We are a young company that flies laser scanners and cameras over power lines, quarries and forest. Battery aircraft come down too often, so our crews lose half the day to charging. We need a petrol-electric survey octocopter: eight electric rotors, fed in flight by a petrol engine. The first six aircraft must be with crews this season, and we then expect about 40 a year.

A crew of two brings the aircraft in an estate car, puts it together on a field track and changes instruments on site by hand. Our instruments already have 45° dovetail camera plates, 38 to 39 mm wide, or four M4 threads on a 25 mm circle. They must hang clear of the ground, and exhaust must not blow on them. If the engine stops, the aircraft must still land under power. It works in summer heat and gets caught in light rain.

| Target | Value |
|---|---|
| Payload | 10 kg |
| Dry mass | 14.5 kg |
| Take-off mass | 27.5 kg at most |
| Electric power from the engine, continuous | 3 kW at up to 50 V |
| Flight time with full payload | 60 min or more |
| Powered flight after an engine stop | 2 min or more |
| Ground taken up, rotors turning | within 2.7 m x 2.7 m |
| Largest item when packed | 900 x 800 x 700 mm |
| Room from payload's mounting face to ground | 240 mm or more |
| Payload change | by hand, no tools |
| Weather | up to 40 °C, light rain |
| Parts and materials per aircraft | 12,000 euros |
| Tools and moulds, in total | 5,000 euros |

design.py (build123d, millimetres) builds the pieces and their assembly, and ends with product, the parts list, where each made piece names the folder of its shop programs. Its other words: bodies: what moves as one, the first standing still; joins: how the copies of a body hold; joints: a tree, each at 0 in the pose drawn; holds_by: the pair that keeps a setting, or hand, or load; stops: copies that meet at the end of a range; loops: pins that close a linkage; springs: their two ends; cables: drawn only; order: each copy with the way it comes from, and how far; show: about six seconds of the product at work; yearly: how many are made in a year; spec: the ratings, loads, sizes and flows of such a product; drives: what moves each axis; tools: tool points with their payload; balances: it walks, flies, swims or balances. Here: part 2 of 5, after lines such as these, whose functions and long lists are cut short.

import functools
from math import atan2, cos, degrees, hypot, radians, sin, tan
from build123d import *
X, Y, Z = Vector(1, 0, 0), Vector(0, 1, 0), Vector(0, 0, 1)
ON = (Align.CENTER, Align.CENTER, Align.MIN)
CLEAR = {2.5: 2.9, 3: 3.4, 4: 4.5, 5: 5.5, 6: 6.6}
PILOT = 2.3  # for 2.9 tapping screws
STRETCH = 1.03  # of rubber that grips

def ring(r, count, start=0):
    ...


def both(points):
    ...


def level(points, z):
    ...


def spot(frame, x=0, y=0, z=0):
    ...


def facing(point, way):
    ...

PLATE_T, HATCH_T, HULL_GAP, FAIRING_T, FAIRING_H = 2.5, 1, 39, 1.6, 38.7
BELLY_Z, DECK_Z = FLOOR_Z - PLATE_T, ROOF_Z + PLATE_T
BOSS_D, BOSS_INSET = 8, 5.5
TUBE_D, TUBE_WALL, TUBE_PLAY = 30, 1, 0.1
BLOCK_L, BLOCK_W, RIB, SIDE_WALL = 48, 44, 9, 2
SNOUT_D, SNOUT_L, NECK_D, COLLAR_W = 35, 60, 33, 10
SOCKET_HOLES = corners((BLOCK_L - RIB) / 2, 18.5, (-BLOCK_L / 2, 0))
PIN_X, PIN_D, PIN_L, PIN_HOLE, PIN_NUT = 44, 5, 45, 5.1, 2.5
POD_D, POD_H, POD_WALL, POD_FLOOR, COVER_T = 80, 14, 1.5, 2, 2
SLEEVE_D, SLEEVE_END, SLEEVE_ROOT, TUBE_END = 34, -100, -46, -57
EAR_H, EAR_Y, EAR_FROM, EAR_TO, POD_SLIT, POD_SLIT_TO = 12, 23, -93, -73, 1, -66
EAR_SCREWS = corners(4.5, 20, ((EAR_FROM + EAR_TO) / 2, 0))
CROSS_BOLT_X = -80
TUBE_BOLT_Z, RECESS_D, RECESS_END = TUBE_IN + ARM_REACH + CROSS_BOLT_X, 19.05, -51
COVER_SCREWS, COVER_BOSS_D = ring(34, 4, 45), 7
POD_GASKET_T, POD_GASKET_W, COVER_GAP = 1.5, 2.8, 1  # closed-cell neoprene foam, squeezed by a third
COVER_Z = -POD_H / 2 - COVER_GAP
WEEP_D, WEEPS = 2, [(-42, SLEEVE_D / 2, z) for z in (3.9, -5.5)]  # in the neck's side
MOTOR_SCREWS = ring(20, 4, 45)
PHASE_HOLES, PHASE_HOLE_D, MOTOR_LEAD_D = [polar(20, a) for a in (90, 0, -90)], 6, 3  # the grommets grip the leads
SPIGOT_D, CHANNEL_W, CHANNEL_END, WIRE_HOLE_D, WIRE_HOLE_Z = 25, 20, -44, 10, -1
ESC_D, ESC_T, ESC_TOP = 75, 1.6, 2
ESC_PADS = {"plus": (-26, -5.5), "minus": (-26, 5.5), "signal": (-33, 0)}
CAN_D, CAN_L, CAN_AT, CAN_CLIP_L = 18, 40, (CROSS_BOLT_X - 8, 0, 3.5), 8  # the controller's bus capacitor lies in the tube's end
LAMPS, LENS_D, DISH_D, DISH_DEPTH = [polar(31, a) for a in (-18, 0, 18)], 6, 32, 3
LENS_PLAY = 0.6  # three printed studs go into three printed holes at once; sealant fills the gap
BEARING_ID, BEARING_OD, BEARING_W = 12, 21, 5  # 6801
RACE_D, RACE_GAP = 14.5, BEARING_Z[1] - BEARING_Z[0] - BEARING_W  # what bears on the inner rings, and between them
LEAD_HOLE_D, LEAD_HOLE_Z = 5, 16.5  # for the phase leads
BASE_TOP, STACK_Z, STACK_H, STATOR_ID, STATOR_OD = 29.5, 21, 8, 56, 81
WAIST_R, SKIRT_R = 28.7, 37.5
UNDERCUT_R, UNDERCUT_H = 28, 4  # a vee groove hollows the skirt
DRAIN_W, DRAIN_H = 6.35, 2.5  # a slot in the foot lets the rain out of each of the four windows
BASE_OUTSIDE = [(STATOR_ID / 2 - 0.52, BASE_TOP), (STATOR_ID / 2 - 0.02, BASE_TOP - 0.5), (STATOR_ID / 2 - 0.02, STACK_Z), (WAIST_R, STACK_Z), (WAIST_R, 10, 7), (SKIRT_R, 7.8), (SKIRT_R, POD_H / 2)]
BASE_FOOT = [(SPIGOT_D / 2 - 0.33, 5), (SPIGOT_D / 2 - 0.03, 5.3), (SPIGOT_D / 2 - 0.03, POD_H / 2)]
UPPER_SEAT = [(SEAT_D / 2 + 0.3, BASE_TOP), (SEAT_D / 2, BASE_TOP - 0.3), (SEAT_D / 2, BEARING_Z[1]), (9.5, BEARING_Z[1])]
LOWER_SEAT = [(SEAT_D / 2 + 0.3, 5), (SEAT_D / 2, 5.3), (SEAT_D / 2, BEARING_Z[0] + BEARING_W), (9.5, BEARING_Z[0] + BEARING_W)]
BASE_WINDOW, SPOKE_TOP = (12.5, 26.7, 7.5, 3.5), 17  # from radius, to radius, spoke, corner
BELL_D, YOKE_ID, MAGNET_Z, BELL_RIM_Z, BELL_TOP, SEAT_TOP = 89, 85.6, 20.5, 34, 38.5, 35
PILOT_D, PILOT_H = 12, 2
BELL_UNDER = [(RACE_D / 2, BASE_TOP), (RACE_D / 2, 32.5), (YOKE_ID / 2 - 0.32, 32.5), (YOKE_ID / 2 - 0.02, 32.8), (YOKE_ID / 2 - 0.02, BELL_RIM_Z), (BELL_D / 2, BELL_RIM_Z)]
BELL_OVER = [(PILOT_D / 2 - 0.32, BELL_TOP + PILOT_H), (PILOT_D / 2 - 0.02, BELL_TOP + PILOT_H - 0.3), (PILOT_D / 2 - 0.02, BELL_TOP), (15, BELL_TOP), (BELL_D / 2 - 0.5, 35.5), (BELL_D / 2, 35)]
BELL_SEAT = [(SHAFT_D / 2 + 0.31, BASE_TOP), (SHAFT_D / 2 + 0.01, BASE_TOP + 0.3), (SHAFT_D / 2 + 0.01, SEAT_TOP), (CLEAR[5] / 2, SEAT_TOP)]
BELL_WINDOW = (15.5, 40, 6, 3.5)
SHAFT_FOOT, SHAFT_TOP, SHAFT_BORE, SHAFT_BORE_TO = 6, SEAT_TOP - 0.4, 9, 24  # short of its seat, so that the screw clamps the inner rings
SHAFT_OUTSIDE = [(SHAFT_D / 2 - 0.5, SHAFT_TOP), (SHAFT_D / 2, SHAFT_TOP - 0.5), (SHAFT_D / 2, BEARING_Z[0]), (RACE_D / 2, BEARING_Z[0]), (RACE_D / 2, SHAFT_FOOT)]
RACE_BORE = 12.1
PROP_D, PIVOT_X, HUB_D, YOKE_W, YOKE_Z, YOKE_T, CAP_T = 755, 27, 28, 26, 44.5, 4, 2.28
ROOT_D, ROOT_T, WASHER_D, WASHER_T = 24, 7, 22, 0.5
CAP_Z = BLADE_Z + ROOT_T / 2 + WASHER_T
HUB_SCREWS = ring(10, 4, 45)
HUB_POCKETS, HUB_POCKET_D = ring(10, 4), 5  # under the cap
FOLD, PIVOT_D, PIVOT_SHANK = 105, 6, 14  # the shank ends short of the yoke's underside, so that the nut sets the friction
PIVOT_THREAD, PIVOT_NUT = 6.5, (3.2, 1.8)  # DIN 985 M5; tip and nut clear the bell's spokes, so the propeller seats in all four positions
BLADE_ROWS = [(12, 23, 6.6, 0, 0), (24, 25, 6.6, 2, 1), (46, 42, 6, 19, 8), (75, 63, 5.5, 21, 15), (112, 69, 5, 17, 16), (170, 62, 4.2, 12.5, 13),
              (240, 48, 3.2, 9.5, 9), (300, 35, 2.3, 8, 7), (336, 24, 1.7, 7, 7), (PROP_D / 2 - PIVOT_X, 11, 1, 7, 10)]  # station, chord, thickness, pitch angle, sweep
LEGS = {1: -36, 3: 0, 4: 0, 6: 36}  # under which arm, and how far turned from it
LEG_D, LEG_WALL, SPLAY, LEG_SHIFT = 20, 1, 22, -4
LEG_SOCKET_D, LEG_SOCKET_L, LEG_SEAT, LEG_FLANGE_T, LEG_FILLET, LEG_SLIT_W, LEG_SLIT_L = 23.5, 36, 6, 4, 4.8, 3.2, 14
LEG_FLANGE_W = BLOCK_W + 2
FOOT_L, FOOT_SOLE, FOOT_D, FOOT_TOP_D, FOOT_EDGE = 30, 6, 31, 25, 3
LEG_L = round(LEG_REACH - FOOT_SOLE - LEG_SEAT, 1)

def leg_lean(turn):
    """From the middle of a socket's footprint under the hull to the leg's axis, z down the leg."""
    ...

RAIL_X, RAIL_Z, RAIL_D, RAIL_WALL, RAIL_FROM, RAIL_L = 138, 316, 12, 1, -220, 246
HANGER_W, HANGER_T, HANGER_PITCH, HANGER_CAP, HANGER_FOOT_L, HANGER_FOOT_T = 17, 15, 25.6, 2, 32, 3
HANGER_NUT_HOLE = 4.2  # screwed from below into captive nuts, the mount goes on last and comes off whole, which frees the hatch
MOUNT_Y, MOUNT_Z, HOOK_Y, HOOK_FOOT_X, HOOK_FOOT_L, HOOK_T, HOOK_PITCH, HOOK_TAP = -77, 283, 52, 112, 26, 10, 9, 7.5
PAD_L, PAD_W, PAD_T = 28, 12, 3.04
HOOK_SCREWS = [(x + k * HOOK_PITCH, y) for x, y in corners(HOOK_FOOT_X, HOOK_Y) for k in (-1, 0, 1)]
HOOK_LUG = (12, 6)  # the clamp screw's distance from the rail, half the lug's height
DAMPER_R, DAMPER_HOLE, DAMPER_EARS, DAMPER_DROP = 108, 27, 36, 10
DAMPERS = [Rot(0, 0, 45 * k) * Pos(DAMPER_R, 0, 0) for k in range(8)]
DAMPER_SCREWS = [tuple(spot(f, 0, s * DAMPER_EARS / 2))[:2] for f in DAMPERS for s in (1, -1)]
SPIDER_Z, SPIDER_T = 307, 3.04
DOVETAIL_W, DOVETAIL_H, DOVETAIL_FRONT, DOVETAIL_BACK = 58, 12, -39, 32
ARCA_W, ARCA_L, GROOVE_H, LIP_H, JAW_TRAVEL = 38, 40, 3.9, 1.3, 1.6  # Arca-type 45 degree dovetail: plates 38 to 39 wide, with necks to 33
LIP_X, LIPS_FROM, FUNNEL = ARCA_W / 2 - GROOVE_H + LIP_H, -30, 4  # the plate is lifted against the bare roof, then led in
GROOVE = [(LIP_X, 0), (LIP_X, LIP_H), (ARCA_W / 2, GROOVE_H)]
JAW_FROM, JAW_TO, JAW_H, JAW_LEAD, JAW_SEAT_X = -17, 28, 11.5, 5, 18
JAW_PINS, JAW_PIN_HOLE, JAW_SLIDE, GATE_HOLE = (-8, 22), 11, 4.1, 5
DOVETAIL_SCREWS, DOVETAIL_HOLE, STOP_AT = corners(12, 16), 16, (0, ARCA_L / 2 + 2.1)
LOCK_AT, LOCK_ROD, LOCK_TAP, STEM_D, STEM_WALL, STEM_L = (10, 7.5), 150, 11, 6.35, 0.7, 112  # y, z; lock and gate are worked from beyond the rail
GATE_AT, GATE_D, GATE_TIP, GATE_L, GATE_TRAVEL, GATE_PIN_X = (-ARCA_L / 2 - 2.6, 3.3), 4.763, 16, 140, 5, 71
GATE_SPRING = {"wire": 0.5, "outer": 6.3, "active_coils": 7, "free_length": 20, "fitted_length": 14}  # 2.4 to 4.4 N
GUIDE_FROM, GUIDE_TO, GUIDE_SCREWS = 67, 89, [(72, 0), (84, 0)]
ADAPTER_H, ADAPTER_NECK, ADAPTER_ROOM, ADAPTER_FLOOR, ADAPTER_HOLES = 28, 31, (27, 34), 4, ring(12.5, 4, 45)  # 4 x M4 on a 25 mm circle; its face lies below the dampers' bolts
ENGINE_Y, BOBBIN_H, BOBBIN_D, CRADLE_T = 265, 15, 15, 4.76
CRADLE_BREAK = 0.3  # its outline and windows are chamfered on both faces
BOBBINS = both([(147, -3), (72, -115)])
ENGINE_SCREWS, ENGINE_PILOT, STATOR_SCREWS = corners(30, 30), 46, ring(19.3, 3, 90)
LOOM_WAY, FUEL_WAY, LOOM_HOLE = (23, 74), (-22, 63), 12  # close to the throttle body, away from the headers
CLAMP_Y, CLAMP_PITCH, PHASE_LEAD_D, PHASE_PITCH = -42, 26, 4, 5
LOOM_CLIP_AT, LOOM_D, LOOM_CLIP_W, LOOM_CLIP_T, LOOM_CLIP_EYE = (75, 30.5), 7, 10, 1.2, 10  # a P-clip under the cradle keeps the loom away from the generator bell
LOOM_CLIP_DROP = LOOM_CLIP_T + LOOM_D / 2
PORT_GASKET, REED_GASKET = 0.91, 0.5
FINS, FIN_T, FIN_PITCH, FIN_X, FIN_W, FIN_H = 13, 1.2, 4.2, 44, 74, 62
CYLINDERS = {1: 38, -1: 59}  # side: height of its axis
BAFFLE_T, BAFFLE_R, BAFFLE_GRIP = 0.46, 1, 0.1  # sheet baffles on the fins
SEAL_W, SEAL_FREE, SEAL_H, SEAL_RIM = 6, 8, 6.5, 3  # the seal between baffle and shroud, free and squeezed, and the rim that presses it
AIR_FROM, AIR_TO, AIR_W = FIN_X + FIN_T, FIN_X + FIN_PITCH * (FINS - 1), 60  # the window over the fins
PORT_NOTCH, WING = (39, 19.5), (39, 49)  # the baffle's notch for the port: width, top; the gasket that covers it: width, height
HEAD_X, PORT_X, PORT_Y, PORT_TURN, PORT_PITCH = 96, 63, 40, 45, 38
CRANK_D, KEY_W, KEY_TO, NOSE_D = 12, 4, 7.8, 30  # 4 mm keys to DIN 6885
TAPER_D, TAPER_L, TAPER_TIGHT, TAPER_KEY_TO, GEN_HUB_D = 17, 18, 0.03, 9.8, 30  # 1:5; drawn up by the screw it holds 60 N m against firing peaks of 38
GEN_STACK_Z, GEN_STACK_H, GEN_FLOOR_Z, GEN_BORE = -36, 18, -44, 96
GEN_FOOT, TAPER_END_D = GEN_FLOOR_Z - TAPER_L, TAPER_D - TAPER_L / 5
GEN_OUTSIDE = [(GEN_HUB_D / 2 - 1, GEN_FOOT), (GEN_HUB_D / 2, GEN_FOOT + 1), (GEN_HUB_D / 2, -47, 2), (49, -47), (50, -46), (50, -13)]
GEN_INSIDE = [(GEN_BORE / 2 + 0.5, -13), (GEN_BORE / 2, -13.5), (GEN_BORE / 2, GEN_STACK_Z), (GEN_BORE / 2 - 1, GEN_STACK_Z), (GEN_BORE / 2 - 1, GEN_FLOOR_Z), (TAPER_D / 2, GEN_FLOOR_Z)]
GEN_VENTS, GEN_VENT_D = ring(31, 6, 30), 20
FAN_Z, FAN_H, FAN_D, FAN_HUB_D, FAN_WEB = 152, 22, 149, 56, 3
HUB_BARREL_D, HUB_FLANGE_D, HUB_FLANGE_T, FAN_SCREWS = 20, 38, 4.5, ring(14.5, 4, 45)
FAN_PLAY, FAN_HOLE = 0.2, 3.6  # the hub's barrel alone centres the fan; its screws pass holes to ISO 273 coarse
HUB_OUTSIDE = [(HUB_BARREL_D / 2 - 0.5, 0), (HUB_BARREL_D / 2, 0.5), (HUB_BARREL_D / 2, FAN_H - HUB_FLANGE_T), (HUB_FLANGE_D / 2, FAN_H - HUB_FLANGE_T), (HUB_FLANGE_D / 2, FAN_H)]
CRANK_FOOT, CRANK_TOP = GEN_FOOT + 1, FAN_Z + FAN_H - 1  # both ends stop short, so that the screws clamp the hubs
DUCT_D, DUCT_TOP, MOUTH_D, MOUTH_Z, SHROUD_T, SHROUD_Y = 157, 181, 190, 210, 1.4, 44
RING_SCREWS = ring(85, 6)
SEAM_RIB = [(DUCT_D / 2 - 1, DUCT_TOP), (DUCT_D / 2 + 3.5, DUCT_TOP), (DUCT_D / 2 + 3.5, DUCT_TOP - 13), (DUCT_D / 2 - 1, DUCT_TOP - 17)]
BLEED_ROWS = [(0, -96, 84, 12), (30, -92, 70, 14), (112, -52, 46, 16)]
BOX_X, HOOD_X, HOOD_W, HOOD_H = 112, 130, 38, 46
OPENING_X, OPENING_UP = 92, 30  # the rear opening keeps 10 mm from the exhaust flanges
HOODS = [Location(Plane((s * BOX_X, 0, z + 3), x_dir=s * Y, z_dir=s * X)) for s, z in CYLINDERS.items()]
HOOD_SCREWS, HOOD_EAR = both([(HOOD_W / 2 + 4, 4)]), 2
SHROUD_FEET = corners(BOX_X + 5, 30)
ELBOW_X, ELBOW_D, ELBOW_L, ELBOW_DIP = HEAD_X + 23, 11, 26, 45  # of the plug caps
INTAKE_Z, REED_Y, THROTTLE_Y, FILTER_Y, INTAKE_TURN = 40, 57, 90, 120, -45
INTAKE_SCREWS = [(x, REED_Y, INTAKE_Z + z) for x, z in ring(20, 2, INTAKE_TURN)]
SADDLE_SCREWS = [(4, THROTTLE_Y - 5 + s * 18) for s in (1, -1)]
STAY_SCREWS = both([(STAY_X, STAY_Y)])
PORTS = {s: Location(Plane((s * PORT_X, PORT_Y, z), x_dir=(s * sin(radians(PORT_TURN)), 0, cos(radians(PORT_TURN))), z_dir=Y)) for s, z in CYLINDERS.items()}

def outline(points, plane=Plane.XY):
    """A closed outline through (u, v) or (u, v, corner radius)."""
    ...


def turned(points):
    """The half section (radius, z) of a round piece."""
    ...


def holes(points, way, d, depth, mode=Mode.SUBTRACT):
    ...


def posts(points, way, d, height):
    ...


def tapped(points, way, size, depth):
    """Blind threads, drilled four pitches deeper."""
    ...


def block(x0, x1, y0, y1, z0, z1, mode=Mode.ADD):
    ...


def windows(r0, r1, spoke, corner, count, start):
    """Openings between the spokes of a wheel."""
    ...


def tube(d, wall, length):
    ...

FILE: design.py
def make_capacitor_clip():
    """On the tube's axis, open below for the leads"""
    with BuildPart() as p:
        posts([(0, 0, 0)], X, TUBE_D - 2 * TUBE_WALL - 0.1, CAN_CLIP_L)
        holes([(0, 0, CAN_AT[2])], X, CAN_D + 0.1, CAN_CLIP_L)
        block(0, CAN_CLIP_L, -7.5, 7.5, -TUBE_D, 0, Mode.SUBTRACT)
    return p.part


CLIP_Y = SNOUT_D / 2 + PIN_NUT + 1.2


def make_arm_bolt():
    """Through socket and tube: it sets the motor upright. The clip secures its nut."""
    with BuildPart() as p:
        add(Pos(0, 0, -SNOUT_D / 2) * FLIP * screw("ISO7380", PIN_D, PIN_L))
        holes([(-PIN_D, 0, CLIP_Y)], X, 1.8, 2 * PIN_D)
    return p.part


def make_r_clip():
    with BuildPart() as p:
        with BuildLine() as wire:
            FilletPolyline((-15, 0), (10, 0), (14, -3), (19, 1.5), (14, 6.5), (3, 1.7), (0, 4.7), (-3, 1.7), (-14, 6.5), radius=[2.5, 2.5, 2.5, 2.5, 1.2, 3.3, 1.2])
        with BuildSketch(Plane(wire.line @ 0, z_dir=wire.line % 0)):
            Circle(0.8)
        sweep(path=wire.line)
    return p.part


def pod_plan():
    """The disc and its neck, seen along the motor's axis."""
    with BuildSketch() as s:
        Circle(POD_D / 2, mode=Mode.ADD)
        with Locations((SLEEVE_ROOT / 2, 0)):
            Rectangle(-SLEEVE_ROOT, SLEEVE_D)
        fillet([v for v in s.vertices() if abs(abs(v.Y) - SLEEVE_D / 2) < 1e-3 and v.X > SLEEVE_ROOT + 1], 8)
    return s.sketch


def pod_ears():
    """Sleeve and clamp ears, seen along the motor's axis."""
    half = [(SLEEVE_ROOT, SLEEVE_D / 2), (EAR_TO, SLEEVE_D / 2, 3.3), (EAR_TO, EAR_Y, 2.5), (EAR_FROM, EAR_Y, 2.5), (EAR_FROM, SLEEVE_D / 2, 3.3), (SLEEVE_END, SLEEVE_D / 2)]
    return outline(half + [(q[0], -q[1], *q[2:]) for q in half[::-1]])


def sleeve_section():
    """The sleeve from its end: round, with a rail on each side from which the ears are cut."""
    with BuildSketch() as s:
        Circle(SLEEVE_D / 2)
        Rectangle(2 * EAR_Y + 2, EAR_H)
        fillet([v for v in s.vertices() if abs(abs(v.Y) - EAR_H / 2) < 1e-3 and abs(v.X) < SLEEVE_D / 2], 6.5)
    return s.sketch


def pod_room(bosses):
    with BuildSketch() as s:
        Circle(POD_D / 2 - POD_WALL)
        with Locations((CHANNEL_END / 2, 0)):
            RectangleRounded(-CHANNEL_END, CHANNEL_W, 3.3)
        if bosses:
            with PolarLocations(hypot(*COVER_SCREWS[0]) + 5, 4, 45):
                SlotCenterToCenter(10, COVER_BOSS_D, mode=Mode.SUBTRACT)
            fillet([v for v in s.vertices() if abs(hypot(v.X, v.Y) - POD_D / 2 + POD_WALL) < 1e-3 and min(abs(v.X), abs(v.Y)) > 15], 3.3)
    return s.sketch


def make_pod():
    rise = (SLEEVE_D - POD_H) / 2
    with BuildPart() as p:
        extrude(Plane.YZ.offset(SLEEVE_END) * sleeve_section(), SLEEVE_ROOT - SLEEVE_END)
        extrude(pod_ears(), SLEEVE_D, both=True, mode=Mode.INTERSECT)
        for s in (1, -1):
            ramp = [(SLEEVE_ROOT, s * POD_H / 2), (SLEEVE_ROOT - rise - 1, s * (SLEEVE_D / 2 + 1)), (SLEEVE_ROOT, s * (SLEEVE_D / 2 + 1))]
            extrude(outline(ramp, Plane.XZ), SLEEVE_D, both=True, mode=Mode.SUBTRACT)
        extrude(pod_plan(), POD_H / 2, both=True)
        extrude(Plane.XY.offset(ESC_TOP) * pod_room(False), -ESC_TOP - POD_H / 2, mode=Mode.SUBTRACT)
        extrude(Plane.XY.offset(ESC_TOP) * pod_room(True), POD_H / 2 - POD_FLOOR - ESC_TOP, mode=Mode.SUBTRACT)
        holes([(SLEEVE_END, 0, 0)], X, TUBE_D + TUBE_PLAY, TUBE_END - SLEEVE_END)
        with Locations(facing((SLEEVE_END, 0, 0), X)):
            Cone(TUBE_D / 2 + 0.55, TUBE_D / 2, 0.55, align=ON, mode=Mode.SUBTRACT)
        holes([(TUBE_END, 0, 0)], X, RECESS_D, RECESS_END - TUBE_END)
        holes([(TUBE_END, 0, WIRE_HOLE_Z)], X, WIRE_HOLE_D, CHANNEL_END - TUBE_END + 4)
        block(SLEEVE_END, POD_SLIT_TO, -SLEEVE_D, SLEEVE_D, -POD_SLIT / 2, POD_SLIT / 2, Mode.SUBTRACT)
        holes([(0, 0, 0)], Z, SPIGOT_D, POD_H)
        holes(level(MOTOR_SCREWS, 0), Z, CLEAR[4], POD_H)
        holes(level(PHASE_HOLES, 0), Z, PHASE_HOLE_D, POD_H)
        holes(level(COVER_SCREWS, 0), Z, 2.5, POD_H)
        holes(level(EAR_SCREWS, 0), Z, CLEAR[2.5], EAR_H)
        holes(level(EAR_SCREWS, EAR_H / 2), Z, 4.8, EAR_H)
        holes(level(EAR_SCREWS, 0), -Z, 2.5, EAR_H)
        holes([(CROSS_BOLT_X, 0, -SLEEVE_D)], Z, 3.1, 2 * SLEEVE_D)
        holes(WEEPS, -Y, WEEP_D, SLEEVE_D / 2)
    return p.part


def cover_outline():
    with BuildSketch() as s:
        add(pod_plan())
        with Locations((SLEEVE_ROOT, 0)):
            Rectangle(1, 2 * SLEEVE_D, mode=Mode.SUBTRACT)
    return s.sketch


def make_pod_gasket():
    """As cut."""
    with BuildPart() as p:
        with BuildSketch():
            add(cover_outline())
            offset(amount=-POD_GASKET_W, mode=Mode.SUBTRACT)
        extrude(amount=POD_GASKET_T)
    return p.part


def make_pod_cover():
    """z from its inner face; the pillars hold the board against the pod's bosses. Its lens and the heads of its screws are bedded in sealant."""
    with BuildPart() as p:
        extrude(cover_outline(), -COVER_T)
        posts(level(COVER_SCREWS, 0), Z, COVER_BOSS_D - 1, ESC_TOP - ESC_T - COVER_Z)
        revolve(turned([(0, 0), (DISH_D / 2 + 1.5, 0), (DISH_D / 2 - 0.5, DISH_DEPTH - 0.5), (0, DISH_DEPTH - 0.5)]), Axis.Z)
        revolve(turned([(0, -COVER_T), (DISH_D / 2, -COVER_T), (DISH_D / 2 - 2, DISH_DEPTH - COVER_T), (0, DISH_DEPTH - COVER_T)]), Axis.Z, mode=Mode.SUBTRACT)
        holes(level(COVER_SCREWS, -COVER_T), Z, CLEAR[2.5], POD_H)
        holes(level(LAMPS, -COVER_T), Z, LENS_D + LENS_PLAY, COVER_T)
    return p.part


def make_lamp_lens():
    with BuildPart() as p:
        with BuildSketch():
            SlotArc(Edge.make_three_point_arc(*LAMPS), LENS_D + 3)
        extrude(amount=1.2)
        posts(level(LAMPS, 0), -Z, LENS_D, COVER_T + 0.5)
    return p.part


def make_controller_board():
    """The bare board; its parts face the cover"""
    with BuildPart() as p:
        Cylinder(ESC_D / 2, ESC_T, align=ON)
        holes(level(COVER_SCREWS, 0), Z, 2.7, ESC_T)
        holes(level(PHASE_HOLES + [ESC_PADS["plus"], ESC_PADS["minus"]], 0), Z, 2.5, ESC_T)
    return p.part


def make_thermal_pad():
    """As the board squeezes it"""
    with BuildPart() as p:
        Cylinder(29, POD_H / 2 - POD_FLOOR - ESC_TOP, align=ON)
        holes([(0, 0, 0)], Z, SPIGOT_D, POD_H)
        holes(level(MOTOR_SCREWS + PHASE_HOLES + [ESC_PADS["plus"], ESC_PADS["minus"]], 0), Z, 9, POD_H)
    return p.part

# ================================================================ motor and propeller
def make_motor_base():
    """Its pilot and its screws are bedded in sealant."""
    with BuildPart() as p:
        revolve(turned(BASE_OUTSIDE + BASE_FOOT[::-1] + LOWER_SEAT + UPPER_SEAT[::-1]), Axis.Z)
        extrude(Plane.XY.offset(POD_H / 2) * windows(*BASE_WINDOW, 4, 45), BASE_TOP, mode=Mode.SUBTRACT)
        with BuildSketch(Plane.XY.offset(SPOKE_TOP)):
            Circle(BASE_WINDOW[1])
            Circle(BASE_WINDOW[0], mode=Mode.SUBTRACT)
        extrude(amount=BASE_TOP, mode=Mode.SUBTRACT)
        holes(level(MOTOR_SCREWS, POD_H / 2), Z, 4, SPOKE_TOP)
        for x, y in PHASE_HOLES:
            holes([(x, y, LEAD_HOLE_Z)], (x, y, 0), LEAD_HOLE_D, STATOR_ID / 2)
        revolve(turned([(UNDERCUT_R - UNDERCUT_H, POD_H / 2), (UNDERCUT_R + UNDERCUT_H, POD_H / 2), (UNDERCUT_R, POD_H / 2 + UNDERCUT_H)]), Axis.Z, mode=Mode.SUBTRACT)
        with Locations((0, 0, POD_H / 2)), PolarLocations(SKIRT_R, 4):
            Box(SKIRT_R, DRAIN_W, DRAIN_H, align=ON, mode=Mode.SUBTRACT)
    return p.part


def make_motor_bell():
    with BuildPart() as p:
        revolve(turned(BELL_UNDER + BELL_OVER[::-1] + [(CLEAR[5] / 2, BELL_TOP + PILOT_H)] + BELL_SEAT[::-1]), Axis.Z)
        extrude(windows(*BELL_WINDOW, 6, 30), 2 * BELL_TOP, mode=Mode.SUBTRACT)
        holes(level(HUB_SCREWS, BELL_TOP), -Z, 3, BELL_TOP)
    return p.part


def make_motor_shaft():
    with BuildPart() as p:
        revolve(turned(SHAFT_OUTSIDE + [(SHAFT_BORE / 2, SHAFT_FOOT), (SHAFT_BORE / 2, SHAFT_BORE_TO), (2.5, SHAFT_BORE_TO + (SHAFT_BORE / 2 - 2.5) / tan(radians(59))), (2.5, SHAFT_TOP)]), Axis.Z)
    return p.part


def make_bearing_spacer():
    return tube(RACE_D, (RACE_D - RACE_BORE) / 2, RACE_GAP)


def wound_stator(bore, d, height, slots, coil_from, coil_w, overhang):
    with BuildPart() as p:
        with BuildSketch():
            Circle(coil_from - 0.5)
            with PolarLocations(d / 4, slots):
                Rectangle(d / 2 - 0.1, coil_w * 0.6)
            Circle(bore / 2, mode=Mode.SUBTRACT)
        extrude(amount=height)
        with Locations((0, 0, height / 2)), PolarLocations((coil_from + d / 2 - 1.5) / 2, slots):
            Box(d / 2 - 1.5 - coil_from, coil_w, height + 2 * overhang)
    return p.part


def magnet_ring(d, yoke_bore, bore, height, magnet_h, poles):
    with BuildPart() as p:
        add(tube(d, (d - yoke_bore) / 2, height))
        with PolarLocations((bore + yoke_bore) / 4 + 0.2, poles):
            Box((yoke_bore - bore) / 2 + 0.4, 2.5 * bore / poles, magnet_h, align=ON)
    return p.part


def make_motor_stator(): return wound_stator(STATOR_ID, STATOR_OD, STACK_H, 36, 31, 4.9, 2.5)
def make_motor_magnets(): return magnet_ring(BELL_D, YOKE_ID, STATOR_OD + 0.8, BELL_RIM_Z - MAGNET_Z, STACK_H + 1, 42)
def make_generator_magnets(): return magnet_ring(GEN_BORE - 0.04, 92, 87, GEN_STACK_H + 2, GEN_STACK_H + 2, 20)


def make_generator_stator():
    with BuildPart() as p:
        add(wound_stator(NOSE_D + 0.04, 86, GEN_STACK_H, 18, 24, 7.6, 4))
        holes(level(STATOR_SCREWS, 0), Z, CLEAR[3], GEN_STACK_H)
    return p.part


def make_bearing_inner():
    return tube(14.9, (14.9 - BEARING_ID) / 2, BEARING_W)


def make_bearing_outer():
    with BuildPart() as p:
        revolve(turned([(9, 0), (BEARING_OD / 2, 0), (BEARING_OD / 2, BEARING_W), (9, BEARING_W), (9, BEARING_W - 0.3), (7.55, BEARING_W - 0.3), (7.55, 0.3), (9, 0.3)]), Axis.Z)
    return p.part


def yoke_outline():
    with BuildSketch() as s:
        SlotCenterToCenter(2 * PIVOT_X, YOKE_W)
        Circle(HUB_D / 2)
        fillet([v for v in s.vertices() if abs(abs(v.Y) - YOKE_W / 2) < 1e-3 and abs(v.X) < HUB_D / 2], 8)
    return s.sketch


def make_prop_yoke():
    with BuildPart() as p:
        posts([(0, 0, BELL_TOP)], Z, HUB_D, CAP_Z - BELL_TOP)
        extrude(Plane.XY.offset(YOKE_Z) * yoke_outline(), YOKE_T)
        holes([(0, 0, BELL_TOP)], Z, PILOT_D, CAP_Z)
        holes(level(HUB_SCREWS, 0), Z, CLEAR[3], CAP_Z)
        holes(level(HUB_POCKETS, 0), Z, HUB_POCKET_D, CAP_Z)
        holes(both([(PIVOT_X, 0, 0)]), Z, PIVOT_D, CAP_Z)
    return p.part


def make_prop_cap():
    with BuildPart() as p:
        extrude(yoke_outline(), CAP_T)
        holes(level(HUB_SCREWS, 0), Z, CLEAR[3], CAP_T)
        holes(both([(PIVOT_X, 0, 0)]), Z, PIVOT_D, CAP_T)
        holes(both([(17, 0, 0)]) + [(0, 0, 0)], Z, 7, CAP_T)
    return p.part


def make_blade_washer():
    return tube(WASHER_D, (WASHER_D - PIVOT_D - 0.3) / 2, WASHER_T)


def make_blade_bolt():
    """A shoulder screw: cap, blade and yoke all bear on its ground shank."""
    r, tip = PIVOT_D / 2 - 0.01, -PIVOT_SHANK - PIVOT_THREAD
    with BuildPart() as p:
        revolve(turned([(0, tip), (2, tip), (2.5, tip + 0.5), (2.5, -PIVOT_SHANK), (r, -PIVOT_SHANK), (r, 0), (5, 0), (5, 2.5), (4.5, 3), (0, 3)]), Axis.Z)
        with BuildSketch(Plane.XY.offset(3)):
            RegularPolygon(1.5, 6, major_radius=False)
        extrude(amount=-2.2, mode=Mode.SUBTRACT)
    return p.part


def blade_section(x, chord, thick, pitch, sweep, hand):
    """A cambered section; the root's is an oval."""
    foil = min(1, (x - BLADE_ROWS[0][0]) / 60)
    points = []
    for u, v in ring(1, 12, 15):
        w = v * thick / 2 * (1 - 0.45 * foil * u) + foil * 0.035 * chord * (1 - u * u)
        c = u * chord / 2 + sweep
        points.append((x, hand * (c * cos(radians(pitch)) + w * sin(radians(pitch))), w * cos(radians(pitch)) - c * sin(radians(pitch))))
    return Face(Wire([Edge.make_spline([Vector(q) for q in points], parameters=list(range(len(points)))), Edge.make_line(points[-1], points[0])]))


def blade(hand):
    """x from the pivot, thrust toward +z."""
    with BuildPart() as p:
        loft([blade_section(*row, hand) for row in BLADE_ROWS])
        extrude(outline([(-ROOT_D / 2, -ROOT_D / 2, ROOT_D / 2 - 0.1), (15, -ROOT_D / 2), (15, ROOT_D / 2), (-ROOT_D / 2, ROOT_D / 2, ROOT_D / 2 - 0.1)]), ROOT_T / 2, both=True)
        holes([(0, 0, -ROOT_T)], Z, PIVOT_D + 0.03, 2 * ROOT_T)
    return p.part


def make_clockwise_blade(): return blade(1)
def make_anticlockwise_blade(): return blade(-1)


# ================================================================ legs
def leg_flange():
    with BuildSketch() as s:
        RectangleRounded(BLOCK_L, LEG_FLANGE_W, 4.5)
    return s.sketch


LEG_FLANGE_HOLES = [(x + BLOCK_L / 2, y) for x, y in SOCKET_HOLES]


def leg_socket(turn):
    """z down the leg."""
    hull = leg_lean(turn).inverse()
    down = -Plane(hull).z_dir
    with BuildPart() as p:
        posts([(0, 0, -LEG_D)], Z, LEG_SOCKET_D, LEG_SOCKET_L + LEG_D)
        split(bisect_by=Plane(hull), keep=Keep.BOTTOM)
        extrude(hull * leg_flange(), LEG_FLANGE_T, down)
        fillet(p.edges().filter_by(GeomType.ELLIPSE).filter_by(lambda e: abs(e.center().dot(down) - LEG_FLANGE_T) < 0.01), LEG_FILLET)
        revolve(turned([(0, LEG_SEAT), (LEG_D / 2 + 0.05, LEG_SEAT), (LEG_D / 2 + 0.05, LEG_SOCKET_L - 0.4), (LEG_D / 2 + 0.45, LEG_SOCKET_L), (0, LEG_SOCKET_L)]), Axis.Z, mode=Mode.SUBTRACT)
        block(0, -LEG_D, -LEG_SLIT_W / 2, LEG_SLIT_W / 2, LEG_SOCKET_L - LEG_SLIT_L, LEG_SOCKET_L, Mode.SUBTRACT)
        holes([spot(hull, x, y) for x, y in LEG_FLANGE_HOLES], down, CLEAR[3], LEG_FLANGE_T)
    return p.part


def make_left_leg_socket(): return leg_socket(LEGS[1])
def make_rear_leg_socket(): return leg_socket(LEGS[3])
def make_right_leg_socket(): return leg_socket(LEGS[6])
def make_leg(): return tube(LEG_D, LEG_WALL, LEG_L)


def make_foot():
    """z from the leg's end."""
    with BuildPart() as p:
        top = FOOT_SOLE - FOOT_L
        revolve(turned([(0, 0), (LEG_D / 2 / STRETCH, 0), (LEG_D / 2 / STRETCH, top), (FOOT_TOP_D / 2, top, 1), (FOOT_D / 2, FOOT_SOLE - 5), (FOOT_D / 2, FOOT_SOLE, FOOT_EDGE), (7, FOOT_SOLE), (6, FOOT_SOLE - 1), (0, FOOT_SOLE - 1)]), Axis.Z)
    return p.part


# ================================================================ payload mount
def make_rail(): return tube(RAIL_D, RAIL_WALL, RAIL_L)


def hanger_outline():
    """Round the rail, y up."""
    top, w = BELLY_Z - RAIL_Z, HANGER_W / 2
    half = [(w, -w, w - 0.5), (w, top - HANGER_FOOT_T, 1.7), (HANGER_FOOT_L / 2, top - HANGER_FOOT_T), (HANGER_FOOT_L / 2, top)]
    return outline(half + [(-q[0], *q[1:]) for q in half[::-1]])


HANGER_HOLES = both([(HANGER_PITCH / 2, BELLY_Z - RAIL_Z, HANGER_T / 2)])


def make_rail_hanger():
    with BuildPart() as p:
        extrude(hanger_outline(), HANGER_T)
        holes([(0, 0, HANGER_CAP)], Z, RAIL_D + 0.1, HANGER_T)
        holes(HANGER_HOLES, -Y, CLEAR[3], HANGER_FOOT_T + 2)
    return p.part


def make_hanger_nut():
    """z from the top of the bottom plate, into which its knurled shank cuts"""
    with BuildPart() as p:
        revolve(turned([(1.5, -1.5), (HANGER_NUT_HOLE / 2 + 0.03, -1.5), (HANGER_NUT_HOLE / 2 + 0.03, 0), (2.8, 0), (2.8, 1.5), (1.5, 1.5)]), Axis.Z)
    return p.part


HOOK_FOOT = (HOOK_FOOT_X - RAIL_X, MOUNT_Z + PLATE_T - RAIL_Z)


def hook_outline():
    """A frame round the rail, x outward and y up."""
    (x, y), (out, half), foot = HOOK_FOOT, HOOK_LUG, HOOK_FOOT_L / 2
    with BuildSketch() as s:
        add(outline([(x - foot, y), (x + foot, y), (x + foot, y + 8, 4), (1, -9, 3.3), (7, -half, 3.3), (out + 4, -half, 1.5), (out + 4, half, 1.5), (7, half, 3.3), (3, 9.5, 6), (-15, 9.5, 8), (x - foot, y + 14, 6)]))
        add(outline([(x - foot, y + 10.5, 3.3), (x + foot - 4, y + 10.5, 3.3), (-7.5, -10, 3.3), (-11.5, 8, 3.3)]), mode=Mode.SUBTRACT)
    return s.sketch


HOOK_CLAMP = (HOOK_LUG[0], -HOOK_LUG[1], HOOK_T / 2)  # head down, where a key reaches it
HOOK_HOLES = [(HOOK_FOOT[0] + k * HOOK_PITCH, HOOK_FOOT[1], HOOK_T / 2) for k in (-1, 0, 1)]


def make_rail_hook():
    with BuildPart() as p:
        extrude(hook_outline(), HOOK_T)
        holes([(0, 0, 0)], Z, RAIL_D + 0.1, HOOK_T)
        block(0, 2 * HOOK_LUG[0], -LEG_SLIT_W / 2, LEG_SLIT_W / 2, 0, HOOK_T, Mode.SUBTRACT)
        holes([HOOK_CLAMP], Y, 3, 2 * HOOK_LUG[1])
        holes([HOOK_CLAMP], Y, CLEAR[3], HOOK_LUG[1])
        tapped(HOOK_HOLES, Y, 3, HOOK_TAP)
    return p.part


def make_hook_pad():
    with BuildPart() as p:
        with BuildSketch():
            RectangleRounded(PAD_L, PAD_W, 3)
            with GridLocations(HOOK_PITCH, 0, 3, 1):
                Circle(CLEAR[3] / 2, mode=Mode.SUBTRACT)
        extrude(amount=PAD_T)
    return p.part


def damper_plate_outline():
    half = [(30, -136, 30), (96, -104, 30), (126, -66, 8), (126, -36, 10), (134, 0, 40), (126, 36, 10), (126, 66, 8), (96, 104, 30), (30, 136, 30)]
    with BuildSketch() as s:
        add(outline(half + [(-q[0], *q[1:]) for q in half[::-1]]))
        add(outline([(*q, 12) for q in ring(82, 8, 22.5)]), mode=Mode.SUBTRACT)
    return s.sketch


def make_damper_plate():
    with BuildPart() as p:
        extrude(damper_plate_outline(), PLATE_T)
        holes([spot(f) for f in DAMPERS], Z, DAMPER_HOLE, PLATE_T)
        holes(level(HOOK_SCREWS + DAMPER_SCREWS, 0), Z, CLEAR[3], PLATE_T)
    return p.part


def make_damper():
    """A cup mount: its flange lies on the plate, and its core stands up under the spider."""
    top, low = SPIDER_Z - MOUNT_Z - PLATE_T, -PLATE_T - DAMPER_DROP + 2
    with BuildPart() as p:
        extrude(outline([(0, 28, 4), (-19, 0, 14), (0, -28, 4), (19, 0, 14)]), 4.5)
        revolve(turned([(0, low), (6, low), (DAMPER_HOLE / 2 - 1, -PLATE_T - 2, 3), (DAMPER_HOLE / 2 - 1, 7, 3), (5, 13), (5, top), (0, top)]), Axis.Z)
        holes([(0, 0, low)], Z, 3.2, top - low)
        holes([(0, s * DAMPER_EARS / 2, 0) for s in (1, -1)], Z, 3, 4.5)
    return p.part


def make_spider():
    with BuildPart() as p:
        with BuildSketch() as s:
            Circle(66)
            with PolarLocations(DAMPER_R / 2, 8):
                SlotCenterToCenter(DAMPER_R, 12)
            fillet([v for v in s.vertices() if abs(hypot(v.X, v.Y) - 66) < 1e-3], 10)
            add(windows(38, 58, 10, 4, 8, 0), mode=Mode.SUBTRACT)
            Circle(15, mode=Mode.SUBTRACT)
        extrude(amount=SPIDER_T)
        holes([spot(f) for f in DAMPERS] + level(DOVETAIL_SCREWS + GUIDE_SCREWS, 0), Z, CLEAR[3], SPIDER_T)
        holes([(*STOP_AT, 0)], Z, CLEAR[4], SPIDER_T)
    return p.part


def dovetail_outline():
    """Notched for the jaw."""
    w = DOVETAIL_W / 2
    return outline([(-w, DOVETAIL_FRONT, 6), (w, DOVETAIL_FRONT, 6), (w, JAW_FROM - 0.5, 1), (JAW_SEAT_X, JAW_FROM - 0.5, 3.3), (JAW_SEAT_X, DOVETAIL_BACK, 3), (-w, DOVETAIL_BACK, 6)])


def dovetail_mouth():
    """What lies open under the roof: the landing, the funnel, and the way between the lips."""
    half = [(DOVETAIL_W, DOVETAIL_FRONT - 15), (DOVETAIL_W, LIPS_FROM), (LIP_X + FUNNEL, LIPS_FROM), (LIP_X, LIPS_FROM + FUNNEL), (LIP_X, DOVETAIL_BACK + 15)]
    return outline([(x + JAW_TRAVEL, y) for x, y in half] + [(-x, y) for x, y in half[::-1]])


def make_dovetail():
    """z from its underside. The lip by the gate stands where the open jaw does, so a loose plate still hangs on both sides."""
    with BuildPart() as p:
        extrude(dovetail_outline(), DOVETAIL_H)
        extrude(dovetail_mouth(), GROOVE_H, Z, mode=Mode.SUBTRACT)
        extrude(outline([(x + JAW_TRAVEL, z) for x, z in GROOVE] + [(-x, z) for x, z in GROOVE[::-1]], Plane.XZ), DOVETAIL_W, both=True, mode=Mode.SUBTRACT)
        holes([(0, 0, 0)], Z, DOVETAIL_HOLE, DOVETAIL_H)
        holes(level(DOVETAIL_SCREWS, 0), Z, 3, DOVETAIL_H)
        holes([(*STOP_AT, 0)], Z, 4, DOVETAIL_H)
        tapped([(JAW_SEAT_X, *LOCK_AT)], -X, 4, LOCK_TAP + 1)
        holes([(JAW_SEAT_X, y, LOCK_AT[1]) for y in JAW_PINS], -X, 4, JAW_PIN_HOLE)
        holes([(DOVETAIL_W / 2, *GATE_AT)], -X, GATE_HOLE, DOVETAIL_W / 2 - GATE_TIP + 1)
        with Locations(facing((GATE_TIP - 1, *GATE_AT), -X)):
            Cone(GATE_HOLE / 2, 0, 0.3 * GATE_HOLE, align=ON, mode=Mode.SUBTRACT)
    return p.part


def make_clamp_jaw():
    """Its flank wedges the plate against the dovetail's roof"""
    with BuildPart() as p:
        extrude(outline(GROOVE + [(ARCA_W / 2, JAW_H), (DOVETAIL_W / 2, JAW_H), (DOVETAIL_W / 2, 0)], Plane.XZ), DOVETAIL_W, both=True)
        extrude(jaw_plan(), JAW_H, Z, mode=Mode.INTERSECT)
        holes([(DOVETAIL_W / 2, *LOCK_AT)], -X, CLEAR[4], 12)
        holes([(DOVETAIL_W / 2, y, LOCK_AT[1]) for y in JAW_PINS], -X, JAW_SLIDE, 12)
    return p.part


def jaw_plan():
    return outline([(LIP_X, JAW_TO), (LIP_X, JAW_FROM + JAW_LEAD), (LIP_X + JAW_LEAD, JAW_FROM), (DOVETAIL_W / 2, JAW_FROM, 2), (DOVETAIL_W / 2, JAW_TO, 2)])


def make_lock_stem():
    """Carries the knob's push along the stud to the jaw"""
    return tube(STEM_D, STEM_WALL, STEM_L)


def make_lock_knob():
    with BuildPart() as p:
        revolve(turned([(2, 0), (4, 0), (4, 5.2), (8, 5.2), (8, 9.2), (2, 9.2)]), Axis.Z)
    return p.part


def make_gate_bolt():
    """z from its tip. The plate pushes the slant aside, and the bolt snaps in behind it."""
    with BuildPart() as p:
        posts([(0, 0, 0)], Z, GATE_D, GATE_L)
        split(bisect_by=Plane((0, 0, GATE_D / 2), z_dir=(0, 1, 1)))
        holes([(-GATE_D, 0, GATE_PIN_X - GATE_TIP)], X, 2, 2 * GATE_D)
    return p.part


def make_gate_spring():
    return tube(GATE_SPRING["outer"], GATE_SPRING["wire"], GATE_SPRING["fitted_length"])


def make_gate_knob():
    """z from the bolt's end"""
    with BuildPart() as p:
        revolve(turned([(0, 0), (GATE_D / 2 + 0.1, 0), (GATE_D / 2 + 0.1, -9), (4, -9), (4, -2, 2), (7, 0), (7, 3, 1), (0, 3)]), Axis.Z)
    return p.part


def make_stem_guide():
    """Under an arm of the spider: an eye for the lock's stem, a box for the gate's spring, and a slot that stops and clocks the gate's pin."""
    (gate_y, gate_z), top, pin = GATE_AT, DOVETAIL_H, GATE_PIN_X
    with BuildPart() as p:
        block(GUIDE_FROM, GUIDE_TO, gate_y, 4, top - 2.5, top)
        block(GUIDE_FROM, GUIDE_TO, gate_y - 5.2, gate_y + 5.2, gate_z - 4.2, top)
        block(GUIDE_TO - 5, GUIDE_TO, 0, LOCK_AT[0] + 5, LOCK_AT[1] - 5, top)
        posts(level(GUIDE_SCREWS, top), -Z, 7.5, 9)
        block(pin - 1, pin + 1 + GATE_SPRING["fitted_length"], gate_y - 3.6, gate_y + 3.6, -top, gate_z + 3.6, Mode.SUBTRACT)
        block(pin - 1, pin + 1 + GATE_TRAVEL, gate_y - 1.2, gate_y + 1.2, 0, top, Mode.SUBTRACT)
        holes([(GUIDE_FROM, *GATE_AT)], X, GATE_D + 0.4, GUIDE_TO - GUIDE_FROM)
        holes([(GUIDE_FROM, *LOCK_AT)], X, STEM_D + 0.4, GUIDE_TO - GUIDE_FROM)
        holes(level(GUIDE_SCREWS, top), -Z, PILOT, 9)
    return p.part


def adapter_plan():
    w, l, c = ARCA_W / 2, ARCA_L / 2, 1
    return outline([(w, c - l), (w, l - c), (w - c, l), (c - w, l), (-w, l - c), (-w, c - l), (c - w, -l), (w - c, -l)])


def adapter_room():
    with BuildSketch() as s:
        RectangleRounded(*ADAPTER_ROOM, 5)
    return s.sketch


def make_payload_adapter():
    """An Arca plate on a riser. It is screwed to the payload, and comes off with it."""
    half = [(ADAPTER_NECK / 2, -ADAPTER_H), (ADAPTER_NECK / 2, GROOVE_H - (ARCA_W - ADAPTER_NECK) / 2), (ARCA_W / 2, GROOVE_H)]
    with BuildPart() as p:
        extrude(outline(half + [(-x, z) for x, z in half[::-1]], Plane.XZ), ARCA_L / 2, both=True)
        extrude(adapter_plan(), ADAPTER_H, both=True, mode=Mode.INTERSECT)
        extrude(Plane.XY.offset(ADAPTER_FLOOR - ADAPTER_H) * adapter_room(), 2 * ADAPTER_H, mode=Mode.SUBTRACT)
        holes(level(ADAPTER_HOLES, -ADAPTER_H), Z, CLEAR[4], ADAPTER_FLOOR)
    return p.part


# ================================================================ engine set
def cradle_outline():
    half = [(15, 112, 6), (15, 86, 4), (33, 84, 8), (33, 38, 6), (130, 38, 6), (130, 12, 6), (157, 6, 6), (157, -12, 6), (130, -18, 6), (130, -38, 6), (84, -42, 12), (81, -124, 8), (63, -124, 8), (50, -47, 8)]
    with BuildSketch() as s:
        add(outline(half + [(-x, y, r) for x, y, r in half[::-1]]))
        with Locations(*both([(78, 0)])):
            RectangleRounded(76, 46, 8, mode=Mode.SUBTRACT)
        with Locations((0, 45)):
            SlotOverall(46, 14, mode=Mode.SUBTRACT)
        with Locations(*both([(70, -83)])):
            SlotOverall(46, 9, rotation=90, mode=Mode.SUBTRACT)
        Circle((ENGINE_PILOT + 0.4) / 2, mode=Mode.SUBTRACT)
    return s.sketch


CLAMP_SCREWS, LOOM_SCREWS = both([(CLAMP_PITCH / 2, CLAMP_Y)]), [(LOOM_CLIP_AT[0] + LOOM_CLIP_EYE, LOOM_CLIP_AT[1])]


def make_cradle():
    """z from its underside"""
    with BuildPart() as p:
        extrude(cradle_outline(), CRADLE_T)
        chamfer(p.edges().filter_by(Plane.XY), CRADLE_BREAK)
        holes(level(ENGINE_SCREWS, 0), Z, CLEAR[5], CRADLE_T)
        holes(level(BOBBINS + STAY_SCREWS, 0), Z, CLEAR[4], CRADLE_T)
        holes(level(SHROUD_FEET, 0), Z, CLEAR[3], CRADLE_T)
        holes(level([LOOM_WAY, FUEL_WAY], 0), Z, LOOM_HOLE, CRADLE_T)
        holes(level(SADDLE_SCREWS + CLAMP_SCREWS + LOOM_SCREWS, 0), Z, 3, CRADLE_T)
    return p.part


CLAMP_FOOT = 3.9  # leaves its screws short of the shroud


def make_lead_clamp():
    """Holds the generator's three leads up against the cradle; z from the cradle's underside"""
    with BuildPart() as p:
        block(-CLAMP_PITCH / 2 - 4, CLAMP_PITCH / 2 + 4, -4, 4, -CLAMP_FOOT, 0)
        block(-9.5, 9.5, -4, 4, -5.4, 0)
        block(-7.5, 7.5, -4, 4, 0.2 - PHASE_LEAD_D, 0, Mode.SUBTRACT)
        holes(both([(CLAMP_PITCH / 2, 0, 0)]), -Z, CLEAR[3], CLAMP_FOOT)
    return p.part


def make_loom_clip():
    """A P-clip round three leads that run along y; z from the cradle's underside"""
    with BuildPart() as p:
        block(0, LOOM_CLIP_EYE + LOOM_CLIP_W / 2, -LOOM_CLIP_W / 2, LOOM_CLIP_W / 2, -2 * LOOM_CLIP_T, 0)
        posts([(0, -LOOM_CLIP_W / 2, -LOOM_CLIP_DROP)], Y, 2 * LOOM_CLIP_DROP, LOOM_CLIP_W)
        holes([(0, -LOOM_CLIP_W / 2, -LOOM_CLIP_DROP)], Y, LOOM_D, LOOM_CLIP_W)
        holes([(LOOM_CLIP_EYE, 0, 0)], -Z, CLEAR[3], 2 * LOOM_CLIP_T)
    return p.part


def make_bobbin():
    with BuildPart() as p:
        r = BOBBIN_D / 2
        revolve(turned([(2, 0), (r, 0), (r, 2), (r - 1.5, BOBBIN_H / 2, 10), (r, BOBBIN_H - 2), (r, BOBBIN_H), (2, BOBBIN_H), (2, BOBBIN_H - 6.5), (0, BOBBIN_H - 6.5), (0, 6.5), (2, 6.5)]), Axis.Z)
    return p.part


NOSE_FOOT, NOSE_TOP, JOURNAL_TOP = -40, FAN_Z - 4, -20

def make_engine():
    """Crankcase, finned cylinders and reed block of the opposed twin."""
    with BuildPart() as p:
        revolve(turned([(6.05, NOSE_FOOT), (NOSE_D / 2 - 0.5, NOSE_FOOT), (NOSE_D / 2, NOSE_FOOT + 0.5), (NOSE_D / 2, GEN_STACK_Z + GEN_STACK_H), (ENGINE_PILOT / 2, GEN_STACK_Z + GEN_STACK_H),
                        (ENGINE_PILOT / 2, 0), (35, 0), (35, 84, 8), (18, 106, 10), (16, NOSE_TOP), (6.05, NOSE_TOP)]), Axis.Z)
        extrude(outline([(*q, 7) for q in ((37, 37), (-37, 37), (-37, -37), (37, -37))]), 7)
        block(-22, 22, 20, REED_Y - 8, INTAKE_Z - 20, INTAKE_Z + 20)
        block(-26, 26, REED_Y - 8, REED_Y - REED_GASKET, INTAKE_Z - 20, INTAKE_Z + 20)
        block(-20, 20, 30, REED_Y, 7, 17)  # Hall pickup and loom socket
        for s, z in CYLINDERS.items():
            posts([(s * 20, 0, z)], s * X, 44, HEAD_X - 20)
            for k in range(FINS):
                with BuildSketch(Plane.YZ.offset(s * (FIN_X + FIN_PITCH * k))):
                    with Locations((0, z)):
                        RectangleRounded(FIN_W, FIN_H, 9)
                extrude(amount=s * FIN_T)
            extrude(PORTS[s] * Pos(0, 0, -PORT_GASKET) * flange_outline(), -21)
            holes([spot(PORTS[s])], -Y, 20, 14)
            holes([spot(PORTS[s], i * PORT_PITCH / 2) for i in (1, -1)], -Y, 4, 10)
            holes([(s * HEAD_X, 0, z)], -s * X, 10, 12)
        holes([(0, 0, NOSE_FOOT)], Z, 12.1, NOSE_TOP - NOSE_FOOT)
        holes([(0, 0, NOSE_FOOT)], Z, TAPER_D + 0.2, JOURNAL_TOP + 0.1 - NOSE_FOOT)
        holes(level(STATOR_SCREWS, GEN_STACK_Z + GEN_STACK_H), Z, 3, 9)
        holes([(0, REED_Y, INTAKE_Z)], -Y, 20, 16)
        holes(INTAKE_SCREWS, -Y, 4, 8)
        holes(level(ENGINE_SCREWS, 0), Z, 5, 7)
    return p.part


def make_crankshaft():
    with BuildPart() as p:
        r, big = CRANK_D / 2 - 0.01, (TAPER_D + TAPER_TIGHT) / 2
        revolve(turned([(0, CRANK_FOOT + 16), (3, CRANK_FOOT + 16), (3, CRANK_FOOT), (big - (GEN_FLOOR_Z - CRANK_FOOT) / 10, CRANK_FOOT), (big, GEN_FLOOR_Z), (big, JOURNAL_TOP), (r, JOURNAL_TOP),
                        (r, NOSE_TOP + 0.1), (12, NOSE_TOP + 0.1), (12, FAN_Z), (r, FAN_Z), (r, CRANK_TOP - 0.5), (r - 0.5, CRANK_TOP), (3, CRANK_TOP), (3, CRANK_TOP - 16), (0, CRANK_TOP - 16)]), Axis.Z)
        for z0, z1, to in ((CRANK_FOOT + 3, GEN_FLOOR_Z - 2, TAPER_KEY_TO), (FAN_Z, CRANK_TOP - 1, KEY_TO)):
            block(5, to - 0.2, -KEY_W / 2 + 0.02, KEY_W / 2 - 0.02, z0, z1)
    return p.part


def make_generator_bell():
    with BuildPart() as p:
        revolve(turned(GEN_OUTSIDE + GEN_INSIDE + [(TAPER_END_D / 2, GEN_FOOT)]), Axis.Z)
        holes(level(GEN_VENTS, GEN_FLOOR_Z), -Z, GEN_VENT_D, 4)
        block(0, TAPER_KEY_TO, -KEY_W / 2, KEY_W / 2, GEN_FOOT, GEN_FLOOR_Z, Mode.SUBTRACT)
    return p.part


def make_fan_hub():
    """z from its seat on the crankshaft"""
    with BuildPart() as p:
        revolve(turned(HUB_OUTSIDE + [(CRANK_D / 2, FAN_H), (CRANK_D / 2, 0)]), Axis.Z)
        block(0, KEY_TO, -KEY_W / 2, KEY_W / 2, 0, FAN_H, Mode.SUBTRACT)
        holes(level(FAN_SCREWS, FAN_H), -Z, 3, HUB_FLANGE_T)
    return p.part


FAN_WEB_Z = FAN_H - HUB_FLANGE_T - FAN_WEB


def make_fan():
    """Its web is screwed under the hub's flange"""
    with BuildPart() as p:
        with BuildPart(mode=Mode.PRIVATE) as vane:
            for r, chord, pitch in ((FAN_HUB_D / 2 - 3, 22, 52), (52, 31, 35), (FAN_D / 2 - 2.5, 36, 26)):
                with BuildSketch(Plane.YZ.offset(r)):
                    with Locations((0, FAN_H / 2)):
                        Rectangle(chord, 2, rotation=pitch)
            loft()
        with PolarLocations(0, 7):
            add(vane.part)
        posts([(0, 0, 0)], Z, FAN_HUB_D, FAN_H)
        holes([(0, 0, 0)], Z, FAN_HUB_D - 7, FAN_WEB_Z)
        holes([(0, 0, FAN_H)], -Z, FAN_HUB_D - 7, HUB_FLANGE_T)
        holes([(0, 0, 0)], Z, HUB_BARREL_D + FAN_PLAY, FAN_H)
        holes(level(FAN_SCREWS, 0), Z, FAN_HOLE, FAN_H)
    return p.part


LOBE_ROWS = [(68, 105, 43, 16), (88, 106, 42, 24), (108, 104, 40, 30), (128, 98, 36, 30), (148, 88, 29, 26), (168, 72, 17, 15)]  # height, half width, half depth, corner
LOBE_BLEND = 12


def shroud_body(wall):
    """Lobes blended into the bowl, and the cylinders' boxes; wall inside their outer faces."""
    past, r = bool(wall), DUCT_D / 2 - wall
    with BuildPart() as p:
        for z, half, deep, corner in LOBE_ROWS:
            with BuildSketch(Plane.XY.offset(z - wall * (z > 140) * 0.7)):
                RectangleRounded(2 * (half - wall), 2 * (deep - wall), corner - wall)
        loft()
        revolve(outline([(0, 72), (36 - wall, 72), (70 - wall, 112, 60), (r, 146, 60), (r, DUCT_TOP + past), (0, DUCT_TOP + past)], Plane.YZ), Axis.Z)
        fillet(p.edges(Select.NEW), LOBE_BLEND + wall)
        for s, z in CYLINDERS.items():
            for height, half, deep in ((-past, BOX_X, SHROUD_Y), (z + 32 - wall / 3, BOX_X, SHROUD_Y), (z + 43 - wall, BOX_X - 10, SHROUD_Y - 2)):
                with BuildSketch(Plane.XY.offset(height)):
                    with Locations((s * (half - 20) / 2, 0)):
                        RectangleRounded(half + 20 - 2 * wall, 2 * (deep - wall), 9 - wall)
            loft(ruled=True)
    return p.part


def hood_section(wall):
    with BuildSketch() as s:
        RectangleRounded(HOOD_W - 2 * wall, HOOD_H - 2 * wall, 7 - wall)
    return s.sketch


def make_plug_hood():
    """z out from the shroud; the lead leaves by either lower corner."""
    with BuildPart() as p:
        with BuildSketch():
            with Locations((0, HOOD_SCREWS[0][1])):
                SlotCenterToCenter(2 * HOOD_SCREWS[0][0], BOSS_D)
        extrude(amount=HOOD_EAR)
        extrude(hood_section(0), HOOD_X - BOX_X)
        extrude(hood_section(SHROUD_T), HOOD_X - BOX_X - SHROUD_T, mode=Mode.SUBTRACT)
        for s in (1, -1):
            block(s * 9, s * HOOD_W, -HOOD_H, -11, 0, ELBOW_X + ELBOW_D / 2 + 1 - BOX_X, Mode.SUBTRACT)
        holes(level(HOOD_SCREWS, 0), Z, 3.3, HOOD_EAR)
    return p.part


GUARD_PITCH, GUARD_T, GUARD_RING_H, GUARD_SPOKE_H = 10, 2, 4, 9
UPPER_GUARD_Z, LOWER_GUARD_Z, GUARD_HUB_R = 4, FAN_Z - 4 - GUARD_SPOKE_H, 21


def finger_guard(z, first, last):
    """Rings from the first radius to the last on twelve deep spokes, with slots of 8 mm"""
    with BuildPart() as p:
        with BuildSketch(Plane.XY.offset(z)):
            for r in range(last, first - 1, -GUARD_PITCH):
                Circle(r + GUARD_T / 2)
                Circle(r - GUARD_T / 2, mode=Mode.SUBTRACT)
        extrude(amount=GUARD_RING_H)
        with BuildSketch(Plane.XY.offset(z)):
            with PolarLocations(0, 6, angular_range=180):
                Rectangle(2 * (last + GUARD_PITCH + GUARD_T), GUARD_T)
        extrude(amount=GUARD_SPOKE_H)
    return p.part


def bleed_duct(wall):
    with BuildPart() as p:
        for z, y, width, depth in BLEED_ROWS:
            with BuildSketch(Plane.XY.offset(z)):
                with Locations((0, y)):
                    RectangleRounded(width - 2 * wall, depth - 2 * wall, 5 - wall)
        loft(ruled=True)
    return p.part


def air_window(side, wider=0):
    """Over the fins of one cylinder, between its first and its last."""
    with BuildSketch() as s:
        with Locations((side * (AIR_FROM + AIR_TO) / 2, 0)):
            RectangleRounded(AIR_TO - AIR_FROM + 2 * wider, AIR_W + 2 * wider, 2 + wider)
    return s.sketch


def cylinder_baffle(side):
    """Bare aluminium, sprung over the fins."""
    with BuildPart() as p:
        for t, mode in ((BAFFLE_T, Mode.ADD), (0, Mode.SUBTRACT)):
            y, top = FIN_W / 2 - BAFFLE_GRIP + t, FIN_H / 2 + t
            section = outline([(y, -FIN_H / 2), (y, top, BAFFLE_R + t), (-y, top, BAFFLE_R + t), (-y, -FIN_H / 2)], Plane.YZ.offset(side * (AIR_FROM + AIR_TO) / 2))
            extrude(section, (AIR_TO - AIR_FROM) / 2 + SEAL_W, both=True, mode=mode)
        extrude(air_window(side), FIN_H, mode=Mode.SUBTRACT)
        block(side * PORT_X - PORT_NOTCH[0] / 2, side * PORT_X + PORT_NOTCH[0] / 2, 0, FIN_W, -FIN_H, PORT_NOTCH[1], Mode.SUBTRACT)
    return p.part


def make_left_cylinder_baffle(): return cylinder_baffle(1)
def make_right_cylinder_baffle(): return cylinder_baffle(-1)


def make_baffle_seal():
    """Round the window of a baffle, before the shroud squeezes it. Its hollow is left out"""
    with BuildPart() as p:
        extrude(air_window(1, SEAL_W) - air_window(1), SEAL_FREE)
    return p.part


SEAL_SEATS = {s: z + FIN_H / 2 + BAFFLE_T for s, z in CYLINDERS.items()}


def air_deck():
    """A stepped floor under the fan, which lies on the baffles' seals and is open there."""
    low, high, step = SEAL_SEATS[1] + SEAL_H, SEAL_SEATS[-1] + SEAL_H, AIR_FROM - SEAL_W
    with BuildPart() as p:
        add(bleed_duct(0))
        split(bisect_by=Plane.XY.offset(high + SHROUD_T), keep=Keep.BOTTOM)
        block(-BOX_X, step + SHROUD_T, -DUCT_D / 2, DUCT_D / 2, high, high + SHROUD_T)
        block(step, step + SHROUD_T, -DUCT_D / 2, DUCT_D / 2, low, high)
        block(step, BOX_X, -DUCT_D / 2, DUCT_D / 2, low, low + SHROUD_T)
        holes([(0, 0, high)], Z, 56, SHROUD_T)
        for s, z in SEAL_SEATS.items():
            extrude(Pos(0, 0, z + SEAL_H) * air_window(s, SEAL_W + 0.5), SEAL_RIM)
            extrude(Pos(0, 0, z + SEAL_H) * air_window(s), SEAL_RIM, mode=Mode.SUBTRACT)
    return p.part


def make_shroud():
    with BuildPart() as p:
        add(shroud_body(0))
        add(bleed_duct(0))
        extrude(outline([(BLEED_ROWS[1][1], BLEED_ROWS[1][0]), (-SHROUD_Y + 1, BLEED_ROWS[1][0]), (-SHROUD_Y + 1, 80), (BLEED_ROWS[2][1], BLEED_ROWS[2][0])], Plane.YZ), SHROUD_T / 2, both=True)
        posts(level(SHROUD_FEET, 0), Z, 12, 14)
        for k, (x, y) in enumerate(RING_SCREWS):
            with BuildSketch(Plane.XY.offset(DUCT_TOP)):
                with Locations(Rot(0, 0, 60 * k) * Pos(DUCT_D / 2 + 2, 0)):
                    SlotCenterToCenter(2 * (hypot(x, y) - DUCT_D / 2 - 2), 8)
            extrude(amount=-8)
        for s in (1, -1):
            extrude(outline([(s * y, z) for y, z in SEAM_RIB], Plane.YZ), 3.5, both=True)
        with BuildPart(mode=Mode.SUBTRACT):
            add(shroud_body(SHROUD_T))
            add(air_deck(), mode=Mode.SUBTRACT)
            add(bleed_duct(SHROUD_T))  # its bore goes through the deck
            add(finger_guard(LOWER_GUARD_Z, GUARD_HUB_R, 81), mode=Mode.SUBTRACT)  # under the fan, which the air's way out would otherwise lay open
        holes([(0, 0, LOWER_GUARD_Z)], Z, 2 * GUARD_HUB_R - GUARD_T, GUARD_SPOKE_H)
        left, right = CYLINDERS[1] + OPENING_UP, CYLINDERS[-1] + OPENING_UP
        extrude(outline([(OPENING_X, -1), (OPENING_X, left, 2), (42, left), (34, 77), (-36, 77), (-36, right, 2), (-OPENING_X, right, 2), (-OPENING_X, -1)], Plane.XZ.offset(-25)), -40, mode=Mode.SUBTRACT)
        for f in HOODS:
            seats, inward = [spot(f, *q) for q in HOOD_SCREWS], -Plane(f).z_dir
            extrude(f * hood_section(SHROUD_T), -4, mode=Mode.SUBTRACT)
            posts(seats, inward, BOSS_D, 9)
            holes(seats, inward, PILOT, 9)
        holes(level(SHROUD_FEET, 0), Z, PILOT, 12)
        holes(level(RING_SCREWS, DUCT_TOP), -Z, PILOT, 8)
    return p.part


RING_SEAT = 8
